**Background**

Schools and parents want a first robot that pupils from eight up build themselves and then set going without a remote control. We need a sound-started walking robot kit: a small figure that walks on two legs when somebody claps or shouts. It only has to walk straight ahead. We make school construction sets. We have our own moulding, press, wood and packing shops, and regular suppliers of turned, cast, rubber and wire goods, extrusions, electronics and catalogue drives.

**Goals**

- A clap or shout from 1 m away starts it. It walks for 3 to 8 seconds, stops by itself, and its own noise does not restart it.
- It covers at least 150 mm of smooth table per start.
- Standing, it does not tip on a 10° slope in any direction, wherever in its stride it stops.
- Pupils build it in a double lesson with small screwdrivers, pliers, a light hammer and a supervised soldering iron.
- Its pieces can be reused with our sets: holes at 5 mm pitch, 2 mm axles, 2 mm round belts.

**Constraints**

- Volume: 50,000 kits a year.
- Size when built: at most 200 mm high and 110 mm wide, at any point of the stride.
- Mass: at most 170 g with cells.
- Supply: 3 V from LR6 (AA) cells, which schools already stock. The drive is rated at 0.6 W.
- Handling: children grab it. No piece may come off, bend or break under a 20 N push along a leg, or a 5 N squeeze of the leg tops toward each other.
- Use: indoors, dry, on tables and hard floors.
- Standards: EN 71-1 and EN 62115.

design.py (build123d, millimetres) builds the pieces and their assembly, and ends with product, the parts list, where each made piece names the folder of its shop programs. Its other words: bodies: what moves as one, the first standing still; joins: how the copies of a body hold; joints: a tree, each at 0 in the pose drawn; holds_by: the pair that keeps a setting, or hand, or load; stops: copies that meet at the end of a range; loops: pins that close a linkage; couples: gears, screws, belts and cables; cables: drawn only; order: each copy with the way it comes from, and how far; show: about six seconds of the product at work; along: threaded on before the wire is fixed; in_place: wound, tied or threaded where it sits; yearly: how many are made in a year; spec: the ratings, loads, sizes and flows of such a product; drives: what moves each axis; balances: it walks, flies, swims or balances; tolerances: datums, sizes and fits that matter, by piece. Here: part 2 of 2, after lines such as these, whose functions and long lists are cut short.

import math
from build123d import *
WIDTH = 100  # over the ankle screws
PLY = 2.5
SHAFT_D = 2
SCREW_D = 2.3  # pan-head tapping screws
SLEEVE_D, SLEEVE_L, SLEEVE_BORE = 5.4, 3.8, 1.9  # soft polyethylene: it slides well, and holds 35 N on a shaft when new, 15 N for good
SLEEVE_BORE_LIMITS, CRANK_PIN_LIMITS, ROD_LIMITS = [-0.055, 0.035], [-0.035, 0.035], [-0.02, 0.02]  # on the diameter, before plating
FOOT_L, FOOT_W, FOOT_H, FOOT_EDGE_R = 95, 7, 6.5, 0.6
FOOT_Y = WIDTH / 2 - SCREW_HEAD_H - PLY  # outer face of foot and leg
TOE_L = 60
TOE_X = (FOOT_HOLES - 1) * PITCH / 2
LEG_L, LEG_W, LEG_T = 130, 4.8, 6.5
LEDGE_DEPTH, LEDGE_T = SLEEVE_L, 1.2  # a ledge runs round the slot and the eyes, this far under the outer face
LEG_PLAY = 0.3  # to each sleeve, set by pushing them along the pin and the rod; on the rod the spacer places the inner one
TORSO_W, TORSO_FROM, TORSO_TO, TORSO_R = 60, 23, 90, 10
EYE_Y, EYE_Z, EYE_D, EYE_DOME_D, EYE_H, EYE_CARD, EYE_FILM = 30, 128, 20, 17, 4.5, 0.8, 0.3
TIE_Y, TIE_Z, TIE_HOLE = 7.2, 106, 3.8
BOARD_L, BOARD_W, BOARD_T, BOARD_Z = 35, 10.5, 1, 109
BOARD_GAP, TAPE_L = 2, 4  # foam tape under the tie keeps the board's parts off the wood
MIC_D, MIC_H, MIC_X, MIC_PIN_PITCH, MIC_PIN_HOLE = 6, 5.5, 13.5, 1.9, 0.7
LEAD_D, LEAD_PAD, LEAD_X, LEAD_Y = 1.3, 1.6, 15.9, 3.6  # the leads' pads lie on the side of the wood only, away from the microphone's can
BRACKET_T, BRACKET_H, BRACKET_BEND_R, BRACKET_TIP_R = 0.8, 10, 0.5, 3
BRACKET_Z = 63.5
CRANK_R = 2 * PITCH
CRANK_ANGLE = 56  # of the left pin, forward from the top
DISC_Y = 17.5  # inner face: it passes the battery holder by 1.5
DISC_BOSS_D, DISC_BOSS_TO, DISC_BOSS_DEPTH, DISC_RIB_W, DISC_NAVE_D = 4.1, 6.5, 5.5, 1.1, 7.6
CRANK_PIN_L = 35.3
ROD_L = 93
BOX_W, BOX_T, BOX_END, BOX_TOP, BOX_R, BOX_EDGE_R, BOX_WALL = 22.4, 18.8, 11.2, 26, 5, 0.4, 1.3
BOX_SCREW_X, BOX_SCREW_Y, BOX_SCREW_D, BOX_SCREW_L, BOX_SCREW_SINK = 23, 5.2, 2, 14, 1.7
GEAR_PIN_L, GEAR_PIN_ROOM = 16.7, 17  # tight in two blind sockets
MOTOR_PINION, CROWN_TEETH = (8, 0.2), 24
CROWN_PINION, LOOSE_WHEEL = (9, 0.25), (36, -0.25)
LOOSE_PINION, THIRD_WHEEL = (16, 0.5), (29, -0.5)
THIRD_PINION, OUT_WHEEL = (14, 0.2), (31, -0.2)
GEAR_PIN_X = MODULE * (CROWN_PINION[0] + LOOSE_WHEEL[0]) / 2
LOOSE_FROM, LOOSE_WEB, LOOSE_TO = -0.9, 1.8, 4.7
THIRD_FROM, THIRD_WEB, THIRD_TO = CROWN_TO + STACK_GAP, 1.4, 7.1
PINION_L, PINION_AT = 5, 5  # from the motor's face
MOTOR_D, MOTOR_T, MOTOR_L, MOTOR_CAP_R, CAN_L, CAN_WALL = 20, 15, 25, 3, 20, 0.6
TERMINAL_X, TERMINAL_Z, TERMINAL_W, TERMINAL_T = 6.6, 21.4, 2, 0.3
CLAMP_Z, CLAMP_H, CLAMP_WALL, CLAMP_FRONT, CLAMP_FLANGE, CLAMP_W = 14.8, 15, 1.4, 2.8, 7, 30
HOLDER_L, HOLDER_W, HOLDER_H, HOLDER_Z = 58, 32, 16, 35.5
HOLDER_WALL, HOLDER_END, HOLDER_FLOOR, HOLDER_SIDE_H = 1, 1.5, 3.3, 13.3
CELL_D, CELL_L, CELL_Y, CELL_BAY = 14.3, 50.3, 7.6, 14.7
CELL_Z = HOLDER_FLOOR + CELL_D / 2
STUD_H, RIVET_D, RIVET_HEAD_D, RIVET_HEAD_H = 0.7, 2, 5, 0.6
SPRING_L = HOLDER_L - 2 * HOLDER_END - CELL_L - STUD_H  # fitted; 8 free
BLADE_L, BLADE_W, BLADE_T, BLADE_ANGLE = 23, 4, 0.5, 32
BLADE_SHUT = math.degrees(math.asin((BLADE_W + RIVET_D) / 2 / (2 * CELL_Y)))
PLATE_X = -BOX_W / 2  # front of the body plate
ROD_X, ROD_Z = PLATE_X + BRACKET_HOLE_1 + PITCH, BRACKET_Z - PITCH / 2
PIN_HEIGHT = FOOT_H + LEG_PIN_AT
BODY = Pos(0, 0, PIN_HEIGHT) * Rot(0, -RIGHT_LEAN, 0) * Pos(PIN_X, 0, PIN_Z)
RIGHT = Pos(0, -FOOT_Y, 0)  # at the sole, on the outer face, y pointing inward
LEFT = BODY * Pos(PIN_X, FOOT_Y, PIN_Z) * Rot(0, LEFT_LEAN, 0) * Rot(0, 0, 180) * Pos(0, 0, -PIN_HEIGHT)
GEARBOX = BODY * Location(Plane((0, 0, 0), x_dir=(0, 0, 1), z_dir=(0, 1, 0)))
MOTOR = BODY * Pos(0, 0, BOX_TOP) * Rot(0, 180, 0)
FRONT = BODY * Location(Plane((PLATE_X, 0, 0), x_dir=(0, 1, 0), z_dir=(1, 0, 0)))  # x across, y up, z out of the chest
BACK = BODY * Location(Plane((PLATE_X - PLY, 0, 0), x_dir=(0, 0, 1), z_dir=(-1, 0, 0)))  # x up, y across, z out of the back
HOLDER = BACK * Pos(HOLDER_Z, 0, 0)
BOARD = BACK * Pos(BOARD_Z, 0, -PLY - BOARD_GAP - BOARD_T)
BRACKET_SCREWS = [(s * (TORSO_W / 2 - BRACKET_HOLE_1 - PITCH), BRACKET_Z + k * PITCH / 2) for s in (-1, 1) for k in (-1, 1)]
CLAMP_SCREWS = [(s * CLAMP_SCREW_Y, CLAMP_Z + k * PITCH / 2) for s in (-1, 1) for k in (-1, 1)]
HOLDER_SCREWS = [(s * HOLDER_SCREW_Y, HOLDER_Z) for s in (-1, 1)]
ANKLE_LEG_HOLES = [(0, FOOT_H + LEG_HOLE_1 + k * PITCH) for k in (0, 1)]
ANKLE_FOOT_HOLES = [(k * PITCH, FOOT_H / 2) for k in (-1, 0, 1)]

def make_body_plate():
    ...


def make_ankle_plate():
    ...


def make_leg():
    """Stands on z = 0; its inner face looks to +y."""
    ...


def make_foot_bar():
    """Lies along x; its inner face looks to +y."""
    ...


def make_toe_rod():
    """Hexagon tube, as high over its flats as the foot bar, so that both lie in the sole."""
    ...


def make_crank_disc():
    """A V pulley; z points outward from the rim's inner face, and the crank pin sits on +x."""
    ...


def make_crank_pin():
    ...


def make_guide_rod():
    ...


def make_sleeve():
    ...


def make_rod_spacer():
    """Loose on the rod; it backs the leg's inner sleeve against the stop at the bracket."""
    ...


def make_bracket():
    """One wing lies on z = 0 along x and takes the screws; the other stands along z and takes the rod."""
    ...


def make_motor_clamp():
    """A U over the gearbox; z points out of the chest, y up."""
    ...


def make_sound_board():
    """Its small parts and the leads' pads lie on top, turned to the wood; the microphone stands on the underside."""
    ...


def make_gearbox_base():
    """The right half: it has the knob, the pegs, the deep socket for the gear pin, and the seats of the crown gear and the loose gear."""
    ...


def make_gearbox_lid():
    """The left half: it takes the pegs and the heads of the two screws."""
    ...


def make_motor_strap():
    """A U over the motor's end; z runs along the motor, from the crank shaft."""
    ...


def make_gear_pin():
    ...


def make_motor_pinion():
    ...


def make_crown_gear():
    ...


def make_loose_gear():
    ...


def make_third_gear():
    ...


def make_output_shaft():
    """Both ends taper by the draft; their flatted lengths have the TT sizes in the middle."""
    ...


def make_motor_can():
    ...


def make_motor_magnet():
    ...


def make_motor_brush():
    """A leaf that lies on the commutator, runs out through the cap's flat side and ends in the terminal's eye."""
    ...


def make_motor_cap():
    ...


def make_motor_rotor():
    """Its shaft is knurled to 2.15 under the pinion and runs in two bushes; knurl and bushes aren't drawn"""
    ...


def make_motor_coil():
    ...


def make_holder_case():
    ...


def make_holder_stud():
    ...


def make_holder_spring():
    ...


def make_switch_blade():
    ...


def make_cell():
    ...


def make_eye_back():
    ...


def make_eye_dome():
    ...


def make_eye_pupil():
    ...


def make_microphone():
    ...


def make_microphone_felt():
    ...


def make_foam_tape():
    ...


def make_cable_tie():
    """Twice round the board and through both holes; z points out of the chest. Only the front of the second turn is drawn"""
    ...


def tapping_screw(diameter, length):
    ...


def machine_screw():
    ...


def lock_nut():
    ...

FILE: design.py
# ---------------------------------------------------------------- places
def meshed(angle, teeth, mate_teeth, toward):
    """The angle of the gear that meshes with one at this angle; toward: the way from that one to it."""
    return toward + 180 + 180 / mate_teeth - (angle - toward) * teeth / mate_teeth


THIRD_ANGLE = meshed(CRANK_ANGLE, OUT_WHEEL[0], THIRD_PINION[0], 0)
LOOSE_ANGLE = meshed(THIRD_ANGLE, THIRD_WHEEL[0], LOOSE_PINION[0], 180)
CROWN_ANGLE = meshed(LOOSE_ANGLE, LOOSE_WHEEL[0], CROWN_PINION[0], 0)
ROTOR = MOTOR * Rot(0, 0, -90 - (CROWN_ANGLE - 180 / CROWN_TEETH) * CROWN_TEETH / MOTOR_PINION[0])
DISCS = [GEARBOX * Rot(0, 0, CRANK_ANGLE + turn) * Rot(turn, 0, 0) * Pos(0, 0, DISC_Y) for turn in (180, 0)]  # right, left
SIDES = [side * Location(Plane.XZ) for side in (RIGHT, LEFT)]  # on the outer faces: y up, z outward
ROD = GEARBOX * Pos(ROD_Z, ROD_X, 0)
PIN_SLEEVES = [FOOT_Y - LEG_T - LEG_PLAY - SLEEVE_L / 2, FOOT_Y + LEG_PLAY + SLEEVE_L / 2, FOOT_Y + LEG_PLAY + 1.5 * SLEEVE_L]
# On the rod: a stop outside the bracket, a spacer, then a sleeve on each side of the leg's ledge
ROD_SLEEVES = [TORSO_W / 2 + SLEEVE_L / 2, FOOT_Y - LEDGE_DEPTH - LEDGE_T - LEG_PLAY - SLEEVE_L / 2, FOOT_Y - LEDGE_DEPTH + LEG_PLAY + SLEEVE_L / 2]
SPACER_L = ROD_SLEEVES[1] - ROD_SLEEVES[0] - SLEEVE_L
EYES = [FRONT * Pos(s * EYE_Y, EYE_Z, 0) for s in (-1, 1)]
CELLS = [HOLDER * Pos(0, s * CELL_Y, CELL_Z) * Rot(0, -s * 90, 0) for s in (-1, 1)]  # z toward the plus pole: up on the right, down on the left
CELL_ROOM = HOLDER_L / 2 - HOLDER_END
BLADE = HOLDER * Location(Plane((-HOLDER_L / 2 - BLADE_T, CELL_Y, CELL_Z), x_dir=(0, -1, 0), z_dir=(1, 0, 0))) * Rot(0, 0, -BLADE_ANGLE)


def point(place, *at):
    return [round(v, 3) for v in (place * Pos(*at)).position]


def way(place, *direction):
    return [round(v, 5) for v in ((place * Pos(*direction)).position - place.position).normalized()]


def lead(finish, *stations):
    """A lead through points of the body's frame."""
    return {"d": LEAD_D, "finish": finish, "through": [["body", point(BODY, *at), way(BODY, *heading)] for at, heading in stations]}


def copies(name, *numbers):
    return [f"{name}-{n}" for n in numbers]


def made(folder, material, finish, **more):
    return {"folder": folder, "material": material, "finish": finish, **more}


def bought(name, material, finish, grams, **more):
    return {"bought": name, "material": material, "finish": finish, "grams": grams, **more}


def put(names, direction, travel):
    return {"put": names, "from": direction, "travel": travel}


def leg_steps(n, outward):
    """Leg n with its foot, built aside."""
    inward = [-v for v in outward]
    return {"group": f"leg {n}", "steps": [
        {"put": [f"Foot bar-{n}"]},
        put(copies("Toe rod", 2 * n - 1, 2 * n), inward, 10),
        put(copies("Toe screw", 2 * n - 1, 2 * n), outward, 18),
        put([f"Ankle plate-{n}"], outward, 10),
        put(copies("Foot screw", 2 * n - 1, 2 * n), outward, 12),
        put([f"Leg-{n}"], inward, 12),
        put(copies("Ankle screw", 2 * n - 1, 2 * n), outward, 12)]}


TO_LEFT, TO_RIGHT = [0, 1, 0], [0, -1, 0]
AHEAD, BEHIND, UP, DOWN = way(BODY, 1, 0, 0), way(BODY, -1, 0, 0), way(BODY, 0, 0, 1), way(BODY, 0, 0, -1)
YELLOW, BLUE, PALE, WHITE = "#fdc21c plastic", "#3f9bea plastic", "#d5dc6e plastic", "#f0f0ea plastic"
MOTOR_NAME = "TT gear motor 3 V 0.6 W, 1:48 gearbox, 90 rpm, double shaft"
HOLDER_NAME = "battery holder 2 x AA 3 V with knife switch"
EYE_NAME = "self-adhesive googly eye 20 mm"
MIC_NAME = "electret microphone 6 x 5.5 with pins"
ROTOR_PARTS = ["Motor rotor-1", *copies("Motor coil", 1, 2, 3), "Motor pinion-1"]
GEAR_MOTOR = ["Gearbox base-1", "Gearbox lid-1", *copies("Gearbox screw", 1, 2), "Gear pin-1", "Crown gear-1", "Loose gear-1", "Third gear-1", "Output shaft-1",
              "Motor strap-1", "Motor can-1", "Motor cap-1", *copies("Motor magnet", 1, 2), *copies("Motor brush", 1, 2), *ROTOR_PARTS]
PAD_X, PAD_TOP, PAD_BOTTOM = PLATE_X + BOARD_GAP - LEAD_D / 2, BOARD_Z + LEAD_X, BOARD_Z - LEAD_X
POLE_X, POLE_Z = PLATE_X - PLY - CELL_Z, HOLDER_Z + HOLDER_L / 2 + BLADE_T + RIVET_HEAD_H
TERMINAL_Y, TERMINAL_AT = -MOTOR_T / 2 - TERMINAL_T, BOX_TOP + TERMINAL_Z

product = {
    "name": "Sound-started walking robot kit",
    "yearly": 50000,
    "pieces": {
        "Body plate": made("body_plate", "plywood", "spruce"),
        "Ankle plate": made("ankle_plate", "plywood", "spruce"),
        "Leg": made("leg", "ABS", YELLOW),
        "Foot bar": made("foot_bar", "ABS", BLUE),
        "Toe rod": made("toe_rod", "PA6", WHITE),
        "Crank disc": made("crank_disc", "acetal (POM)", YELLOW),
        "Crank pin": made("crank_pin", "bolt steel 23MnB4", "nickel"),  # 36 HRC: a hand on the leg would bend a soft one
        "Guide rod": made("guide_rod", "spring steel", "nickel"),  # hard-drawn wire
        "Sleeve": made("sleeve", "LDPE", "#f58233 plastic"),
        "Rod spacer": made("rod_spacer", "LDPE", "#f58233 plastic"),
        "Bracket": made("bracket", "steel DC01", "nickel"),  # half-hard strip, C390
        "Motor clamp": made("motor_clamp", "ABS", BLUE),
        "Sound board": made("sound_board", "FR4", "#12683f plastic"),
        # The gear motor comes assembled, greased and tested, 30 g in all.
        "Gearbox base": bought(MOTOR_NAME, "ABS", PALE, 3.6),
        "Gearbox lid": bought(MOTOR_NAME, "ABS", PALE, 3.3),
        "Gearbox screw": bought(MOTOR_NAME, "steel", "zinc steel", 0.45),
        "Gear pin": bought(MOTOR_NAME, "steel", "nickel", 0.4),
        "Motor pinion": bought(MOTOR_NAME, "PA6", WHITE, 0.05),
        "Crown gear": bought(MOTOR_NAME, "acetal (POM)", WHITE, 0.45),
        "Loose gear": bought(MOTOR_NAME, "PA6", WHITE, 0.55),
        "Third gear": bought(MOTOR_NAME, "acetal (POM)", WHITE, 0.4),
        "Output shaft": bought(MOTOR_NAME, "PA6", WHITE, 1.2),
        "Motor strap": bought(MOTOR_NAME, "TPU", "clear", 0.6, flexible=True),
        "Motor can": bought(MOTOR_NAME, "steel", "zinc steel", 6.5),
        "Motor cap": bought(MOTOR_NAME, "PA6", "black plastic", 0.9),
        "Motor magnet": bought(MOTOR_NAME, "ferrite", "#38383a plastic", 2.2),
        "Motor brush": bought(MOTOR_NAME, "phosphor bronze", "copper", 0.1),
        "Motor rotor": bought(MOTOR_NAME, "steel", "steel", 4.8),
        "Motor coil": bought(MOTOR_NAME, "copper", "copper", 0.6),
        "Holder case": bought(HOLDER_NAME, "PP", "black plastic", 6.5),
        "Holder stud": bought(HOLDER_NAME, "brass", "nickel", 0.2),
        "Holder spring": bought(HOLDER_NAME, "spring steel", "nickel", 0.3),
        "Switch blade": bought(HOLDER_NAME, "steel", "nickel", 0.5),
        "Cell": {"bought": "CELL AA", "grams": 23},
        "Microphone": bought(MIC_NAME, "aluminium", "aluminium", 0.3),
        "Microphone felt": bought(MIC_NAME, "felt", "black felt", 0.01),
        "Foam tape": bought("double-sided foam tape 2 mm", "foam", "#e6e6e6 plastic", 0.02),
        "Cable tie": bought("cable tie 2.5 x 100", "PA6", WHITE, 0.25, flexible=True),
        "Eye back": bought(EYE_NAME, "PVC", "white plastic", 0.3),
        "Eye dome": bought(EYE_NAME, "PET", "clear", 0.15),
        "Eye pupil": bought(EYE_NAME, "PVC", "black plastic", 0.04),
        "Bracket screw": {"bought": "ISO7045 M2x6"},
        "Bracket nut": {"bought": "ISO10511 M2"},
        "Holder screw": {"bought": "ISO7045 M2x6"},
        "Holder nut": {"bought": "ISO10511 M2"},  # on the front of the plate, beside the motor
        "Clamp screw": {"bought": "TAPPING 2.3x8"},  # its tip ends in the flange's blind hole
        "Ankle screw": {"bought": "TAPPING 2.3x8"},
        "Foot screw": {"bought": "TAPPING 2.3x9.5"},  # its tip shows in the bar's inner face
        "Disc screw": {"bought": "TAPPING 2.3x12"},  # the flats carry the torque, and the hub backs the shaft's thin wall
        "Toe screw": {"bought": "TAPPING 2.3x14"},
    },
    "bodies": {
        "body": ["Body plate-1"],
        "crank": ["Output shaft-1", *copies("Crank disc", 1, 2), *copies("Disc screw", 1, 2), *copies("Crank pin", 1, 2), *copies("Sleeve", *range(7, 13))],
        "right leg": ["Leg-1", "Foot bar-1", "Ankle plate-1", *copies("Toe rod", 1, 2), *copies("Toe screw", 1, 2), *copies("Ankle screw", 1, 2), *copies("Foot screw", 1, 2)],
        "left leg": ["Leg-2", "Foot bar-2", "Ankle plate-2", *copies("Toe rod", 3, 4), *copies("Toe screw", 3, 4), *copies("Ankle screw", 3, 4), *copies("Foot screw", 3, 4)],
        "third gear": ["Third gear-1"],
        "loose gear": ["Loose gear-1"],
        "crown gear": ["Crown gear-1"],
        "rotor": ROTOR_PARTS,
        "blade": ["Switch blade-1"],
    },
    "joins": [
        *[[f"Sleeve-{n}", "Guide rod-1", "press"] for n in range(1, 7)],
        *[[f"Sleeve-{6 + n}", f"Crank pin-{(n + 2) // 3}", "press"] for n in range(1, 7)],
        *[[f"Crank pin-{n}", f"Crank disc-{n}", "press"] for n in (1, 2)],
        ["Motor clamp-1", "Gearbox base-1", "snap"],  # over the knob; then the clamp's screws squeeze the gearbox against the plate
        *[[f"Cell-{n}", "Holder case-1", "snap"] for n in (1, 2)],
        *[[f"Eye back-{n}", "Body plate-1", "glue"] for n in (1, 2)],
        ["Foam tape-1", "Body plate-1", "glue"],
        ["Foam tape-1", "Sound board-1", "glue"],
        ["Microphone felt-1", "Microphone-1", "glue"],
        ["Microphone-1", "Sound board-1", "solder"],
        ["Cable tie-1", "Sound board-1", "tie"],
        ["Cable tie-1", "Body plate-1", "tie"],
    ],
    "joints": [
        {"name": "crank", "type": "hinge", "on": "body", "moves": "crank", "at": point(BODY, 0, 0, 0), "axis": TO_LEFT},
        {"name": "right leg", "type": "hinge", "on": "crank", "moves": "right leg", "at": point(RIGHT, 0, LEG_T / 2, PIN_HEIGHT), "axis": TO_LEFT},
        {"name": "left leg", "type": "hinge", "on": "crank", "moves": "left leg", "at": point(LEFT, 0, LEG_T / 2, PIN_HEIGHT), "axis": TO_LEFT},
        {"name": "third gear", "type": "hinge", "on": "body", "moves": "third gear", "at": point(GEARBOX, GEAR_PIN_X, 0, THIRD_FROM), "axis": TO_LEFT},
        {"name": "loose gear", "type": "hinge", "on": "body", "moves": "loose gear", "at": point(GEARBOX, 0, 0, 0), "axis": TO_LEFT},
        {"name": "crown gear", "type": "hinge", "on": "body", "moves": "crown gear", "at": point(GEARBOX, GEAR_PIN_X, 0, 0), "axis": TO_LEFT},
        {"name": "rotor", "type": "hinge", "on": "body", "moves": "rotor", "at": point(MOTOR, 0, 0, 0), "axis": UP},
        {"name": "switch", "type": "hinge", "on": "body", "moves": "blade", "at": point(BLADE, 0, 0, 0), "axis": DOWN,
         "range": [round(BLADE_SHUT - BLADE_ANGLE, 1), 90 - BLADE_ANGLE], "holds_by": ["Switch blade-1", "Holder stud-2"]},
    ],
    "stops": [
        {"joint": "switch", "at": round(BLADE_SHUT - BLADE_ANGLE, 1), "between": ["Switch blade-1", "Holder spring-1"]},
        {"joint": "switch", "at": 90 - BLADE_ANGLE, "between": ["Switch blade-1", "Holder case-1"]},
    ],
    "loops": [
        {"type": "slot", "between": ["right leg", "body"], "at": point(ROD, 0, 0, -ROD_SLEEVES[-1]), "axis": TO_LEFT, "along": way(RIGHT, 0, 0, 1)},
        {"type": "slot", "between": ["left leg", "body"], "at": point(ROD, 0, 0, ROD_SLEEVES[-1]), "axis": TO_LEFT, "along": way(LEFT, 0, 0, 1)},
    ],
    "couples": [
        {"follows": "third gear", "drive": "crank", "ratio": -OUT_WHEEL[0] / THIRD_PINION[0], "between": ["Third gear-1", "Output shaft-1"]},
        {"follows": "loose gear", "drive": "third gear", "ratio": -THIRD_WHEEL[0] / LOOSE_PINION[0], "between": ["Loose gear-1", "Third gear-1"]},
        {"follows": "crown gear", "drive": "loose gear", "ratio": -LOOSE_WHEEL[0] / CROWN_PINION[0], "between": ["Crown gear-1", "Loose gear-1"]},
        {"follows": "rotor", "drive": "crown gear", "ratio": CROWN_TEETH / MOTOR_PINION[0], "between": ["Motor pinion-1", "Crown gear-1"]},
    ],
    # At 3 V the motor runs free at 4300 rpm and stalls at 3 mN m: through 48 : 1 at 55%, 89 rpm and 0.078 N m.
    # Lifting the robot over the standing leg takes 0.015 N m; with the friction of pins, sleeves and feet, 0.022 to 0.029 as the feet change.
    "drives": [{"joint": "crank", "by": ["Motor can-1", "Motor rotor-1"], "rated": 0.03, "peak": 0.078, "speed": 535, "brake": False}],
    "balances": True,
    # One rail: 3 V from two AA cells in series through the knife switch; 0.2 A walking, 0.8 A stalled.
    # The red (plus) and black (minus) leads take it over the head to the top of the sound board, and to its resettable fuse (0.5 A).
    # The microphone is soldered to the board, whose timer and transistor switch the motor's minus for some 5 s after a sound;
    # then it is deaf for about a second, as it is for some 2 s after switching on. The white (plus) and black (switched) leads run from its foot to the motor's terminals.
    # There is no brake, encoder or stop button; the knife switch cuts everything.
    "cables": [
        lead("#d22730 plastic", ((POLE_X, -CELL_Y, POLE_Z), (0, 0, 1)), ((-18, -3, 110), (0.05, 0.1, 1)), ((-16.2, 4.7, 139.1), (0.1, -0.1, 1)), ((-11.4, 0.6, 144.5), (0.9, -1.1, 0)),
             ((-8.3, -5, 139.1), (0, -0.2, -1)), ((PAD_X, -LEAD_Y, PAD_TOP + 4), (0, 0, -1)), ((PAD_X, -LEAD_Y, PAD_TOP), (0, 0, -1))),
        lead("black plastic", ((POLE_X, CELL_Y, POLE_Z), (0, 0, 1)), ((-18, 5, 110), (0.05, -0.03, 1)), ((-16.9, 9.1, 140.4), (0.1, -0.1, 1)), ((-12, 5.6, 145.8), (1, -0.7, 0)),
             ((-6.5, 2, 140.2), (0.2, 0, -1)), ((PAD_X, LEAD_Y, PAD_TOP + 4), (0, 0, -1)), ((PAD_X, LEAD_Y, PAD_TOP), (0, 0, -1))),
        lead("white plastic", ((PAD_X, -LEAD_Y, PAD_BOTTOM), (0, -0.3, -1)), ((-9, -10.5, 76), (0, -0.1, -1)), ((-9, -9.8, 57), (0, 0, -1)), ((-8.6, -13.5, 47), (0, -1, -1)),
             ((-8.3, -21.4, 43.1), (0.2, -0.9, 0.2)), ((-5.9, -25.7, 47.7), (0.4, -0.1, 1)), ((-3.6, -21.7, 53.6), (0.1, 0.9, 0.3)), ((-TERMINAL_X, TERMINAL_Y, TERMINAL_AT), (-0.1, 1, -0.3))),
        lead("black plastic", ((PAD_X, LEAD_Y, PAD_BOTTOM), (0, -0.3, -1)), ((-10, -4.5, 76), (0, -0.3, -1)), ((-10.3, -7.5, 56), (0, -0.1, -1)), ((-10.2, -12, 43.5), (0, -1, -0.9)),
             ((-7, -24, 39.5), (0.4, -1, 0)), ((-0.5, -28.7, 41), (1, 0.1, 0.3)), ((5.1, -23.1, 44), (0.3, 1, 0.3)), ((TERMINAL_X, TERMINAL_Y, TERMINAL_AT), (0, 1, 0.2))),
    ],
    # The leads are soldered before the board is tied; that is no step here
    "order": [
        {"put": ["Body plate-1"]},
        {"group": "drive", "steps": [{"put": GEAR_MOTOR}, put(["Motor clamp-1"], AHEAD, 30)]},
        put(["@drive"], AHEAD, 20),
        put(copies("Clamp screw", 1, 2, 3, 4), BEHIND, 12),
        put(copies("Bracket", 1, 2), AHEAD, 15),
        put(copies("Bracket screw", 1, 2, 3, 4), AHEAD, 10),
        put(copies("Bracket nut", 1, 2, 3, 4), BEHIND, 8),
        put(["Holder case-1", *copies("Holder stud", 1, 2), *copies("Holder spring", 1, 2), "Switch blade-1"], BEHIND, 15),
        *[put([f"Holder nut-{n}"], outward, 20) for n, outward in ((1, TO_RIGHT), (2, TO_LEFT))],  # held in pliers while the screws are turned
        put(copies("Holder screw", 1, 2), BEHIND, 25),
        put(["Guide rod-1"], TO_RIGHT, 80),
        *[put([piece], TO_RIGHT, 20) for piece in ("Sleeve-1", "Rod spacer-1", "Sleeve-2")],
        *[put([piece], TO_LEFT, 20) for piece in ("Sleeve-4", "Rod spacer-2", "Sleeve-5")],
        *[step for n, outward in ((1, TO_RIGHT), (2, TO_LEFT)) for step in (
            {"group": f"crank {n}", "steps": [{"put": [f"Crank disc-{n}"]}, put([f"Crank pin-{n}"], outward, 10), put([f"Sleeve-{4 + 3 * n}"], outward, 20)]},
            put([f"@crank {n}"], outward, 15),
            put([f"Disc screw-{n}"], outward, 15),
            leg_steps(n, outward),
            put([f"@leg {n}"], outward, 80),
            put(copies("Sleeve", 3 * n, 5 + 3 * n), outward, 10),
            put([f"Sleeve-{6 + 3 * n}"], outward, 10))],
        {"group": "board", "steps": [{"put": ["Sound board-1"]}, put(["Microphone-1", "Microphone felt-1"], AHEAD, 8), put(["Foam tape-1"], BEHIND, 8)]},
        put(["@board"], AHEAD, 15),
        {"put": ["Cable tie-1"], "in_place": "tied"},
        *[put([f"Eye back-{n}", f"Eye dome-{n}", f"Eye pupil-{n}"], AHEAD, 12) for n in (1, 2)],
        put(copies("Cell", 1, 2), BEHIND, 20),
    ],
    "show": [
        {"move": {"switch": round(BLADE_SHUT - BLADE_ANGLE, 1)}, "seconds": 0.6},
        {"move": {"crank": 2160}, "seconds": 4.8, "steady": True},
        {"move": {"switch": 0}, "seconds": 0.4},
    ],
    # Only the sleeves keep the legs on: every sleeve grips every shaft.
    "tolerances": {piece: {"features": [{"at": [diameter / 2, 0, z], "size": limits}]} for piece, diameter, z, limits in (
        ("Sleeve", SLEEVE_BORE, 0, SLEEVE_BORE_LIMITS), ("Crank pin", SHAFT_D, CRANK_PIN_L / 2, CRANK_PIN_LIMITS), ("Guide rod", SHAFT_D, ROD_L / 2, ROD_LIMITS))},
    "spec": {"size": [None, WIDTH + 2 * SLEEVE_L, 180], "grams": 140, "volts": 3, "watts": 0.6},
}

if __name__ == "__main__":
    leg, foot, toe, ankle, disc, pin, sleeve = make_leg(), make_foot_bar(), make_toe_rod(), make_ankle_plate(), make_crank_disc(), make_crank_pin(), make_sleeve()
    bracket, magnet, brush, coil = make_bracket(), make_motor_magnet(), make_motor_brush(), make_motor_coil()
    stud, spring, cell, spacer = make_holder_stud(), make_holder_spring(), make_cell(), make_rod_spacer()
    eye_back, eye_dome, eye_pupil = make_eye_back(), make_eye_dome(), make_eye_pupil()
    screw = {length: tapping_screw(SCREW_D, length) for length in (8, 9.5, 12, 14)}
    box_screw, bolt, nut = tapping_screw(BOX_SCREW_D, BOX_SCREW_L), machine_screw(), lock_nut()
    assembly = Compound(children=[
        FRONT * Pos(0, 0, -PLY) * make_body_plate(),  # Body plate-1
        FRONT * Pos(0, CLAMP_Z, 0) * make_motor_clamp(),  # Motor clamp-1
        *[BACK * Pos(z, y, 0) * screw[8] for y, z in CLAMP_SCREWS],  # Clamp screw
        *[FRONT * Pos(s * TORSO_W / 2, BRACKET_Z, 0) * Rot(0, 0, 90 + s * 90) * bracket for s in (-1, 1)],  # Bracket
        *[FRONT * Pos(y, z, BRACKET_T) * bolt for y, z in BRACKET_SCREWS],  # Bracket screw
        *[BACK * Pos(z, y, 0) * nut for y, z in BRACKET_SCREWS],  # Bracket nut
        ROD * Pos(0, 0, -ROD_L / 2) * make_guide_rod(),  # Guide rod-1
        *[ROD * Pos(0, 0, s * y) * sleeve for s in (-1, 1) for y in ROD_SLEEVES],  # Sleeve
        *[ROD * Pos(0, 0, s * sum(ROD_SLEEVES[:2]) / 2) * spacer for s in (-1, 1)],  # Rod spacer
        GEARBOX * Rot(180, 0, 0) * make_gearbox_base(),  # Gearbox base-1
        GEARBOX * make_gearbox_lid(),  # Gearbox lid-1
        *[GEARBOX * Pos(BOX_SCREW_X, s * BOX_SCREW_Y, BOX_T / 2 - BOX_SCREW_SINK) * box_screw for s in (-1, 1)],  # Gearbox screw
        GEARBOX * Pos(GEAR_PIN_X, 0, -GEAR_PIN_L / 2) * make_gear_pin(),  # Gear pin-1
        GEARBOX * Pos(GEAR_PIN_X, 0, 0) * Rot(0, 0, CROWN_ANGLE) * make_crown_gear(),  # Crown gear-1
        GEARBOX * Pos(0, 0, LOOSE_FROM) * Rot(0, 0, LOOSE_ANGLE) * make_loose_gear(),  # Loose gear-1
        GEARBOX * Pos(GEAR_PIN_X, 0, THIRD_FROM) * Rot(0, 0, THIRD_ANGLE) * make_third_gear(),  # Third gear-1
        GEARBOX * Rot(0, 0, CRANK_ANGLE) * make_output_shaft(),  # Output shaft-1
        BODY * make_motor_strap(),  # Motor strap-1
        MOTOR * make_motor_can(),  # Motor can-1
        MOTOR * make_motor_cap(),  # Motor cap-1
        *[MOTOR * Rot(0, 0, turn) * magnet for turn in (0, 180)],  # Motor magnet
        *[MOTOR * Pos(0, 0, -TERMINAL_Z) * Rot(0, turn, 0) * brush for turn in (0, 180)],  # Motor brush
        ROTOR * make_motor_rotor(),  # Motor rotor-1
        *[ROTOR * Rot(0, 0, turn) * coil for turn in (0, 120, 240)],  # Motor coil
        ROTOR * Pos(0, 0, PINION_AT) * make_motor_pinion(),  # Motor pinion-1
        *[place * disc for place in DISCS],  # Crank disc
        *[place * Pos(0, 0, DISC_BOSS_TO) * screw[12] for place in DISCS],  # Disc screw
        *[place * Pos(CRANK_R, 0, DISC_BOSS_TO - DISC_BOSS_DEPTH) * pin for place in DISCS],  # Crank pin
        *[place * Pos(CRANK_R, 0, y - DISC_Y) * sleeve for place in DISCS for y in PIN_SLEEVES],  # Sleeve
        *[side * Pos(0, LEG_T / 2, FOOT_H) * leg for side in (RIGHT, LEFT)],  # Leg
        *[side * Pos(0, FOOT_W / 2, FOOT_H / 2) * foot for side in (RIGHT, LEFT)],  # Foot bar
        *[side * Pos(x, FOOT_H / 2, -FOOT_W - TOE_L) * toe for side in SIDES for x in (-TOE_X, TOE_X)],  # Toe rod
        *[side * Pos(x, FOOT_H / 2, 0) * screw[14] for side in SIDES for x in (-TOE_X, TOE_X)],  # Toe screw
        *[side * ankle for side in SIDES],  # Ankle plate
        *[side * Pos(x, z, PLY) * screw[8] for side in SIDES for x, z in ANKLE_LEG_HOLES],  # Ankle screw
        *[side * Pos(x, z, PLY) * screw[9.5] for side in SIDES for x, z in ANKLE_FOOT_HOLES[::2]],  # Foot screw
        HOLDER * make_holder_case(),  # Holder case-1
        *[place * Pos(0, 0, CELL_ROOM) * Rot(180, 0, 0) * stud for place in CELLS],  # Holder stud
        *[place * Pos(0, 0, -CELL_ROOM) * spring for place in CELLS],  # Holder spring
        BLADE * make_switch_blade(),  # Switch blade-1
        *[BACK * Pos(z, y, HOLDER_WALL) * bolt for y, z in HOLDER_SCREWS],  # Holder screw
        *[FRONT * Pos(y, z, 0) * nut for y, z in HOLDER_SCREWS],  # Holder nut
        *[place * Pos(0, 0, SPRING_L - CELL_ROOM) * cell for place in CELLS],  # Cell
        BOARD * make_sound_board(),  # Sound board-1
        BOARD * Pos(MIC_X, 0, 0) * make_microphone(),  # Microphone-1
        BOARD * Pos(MIC_X, 0, -MIC_H) * make_microphone_felt(),  # Microphone felt-1
        BOARD * Pos(TIE_Z - BOARD_Z, 0, BOARD_T) * make_foam_tape(),  # Foam tape-1
        FRONT * Pos(0, TIE_Z, 0) * make_cable_tie(),  # Cable tie-1
        *[place * eye_back for place in EYES],  # Eye back
        *[place * Pos(0, 0, EYE_CARD) * eye_dome for place in EYES],  # Eye dome
        *[place * Pos(0, 0, EYE_CARD) * eye_pupil for place in EYES],  # Eye pupil
    ])
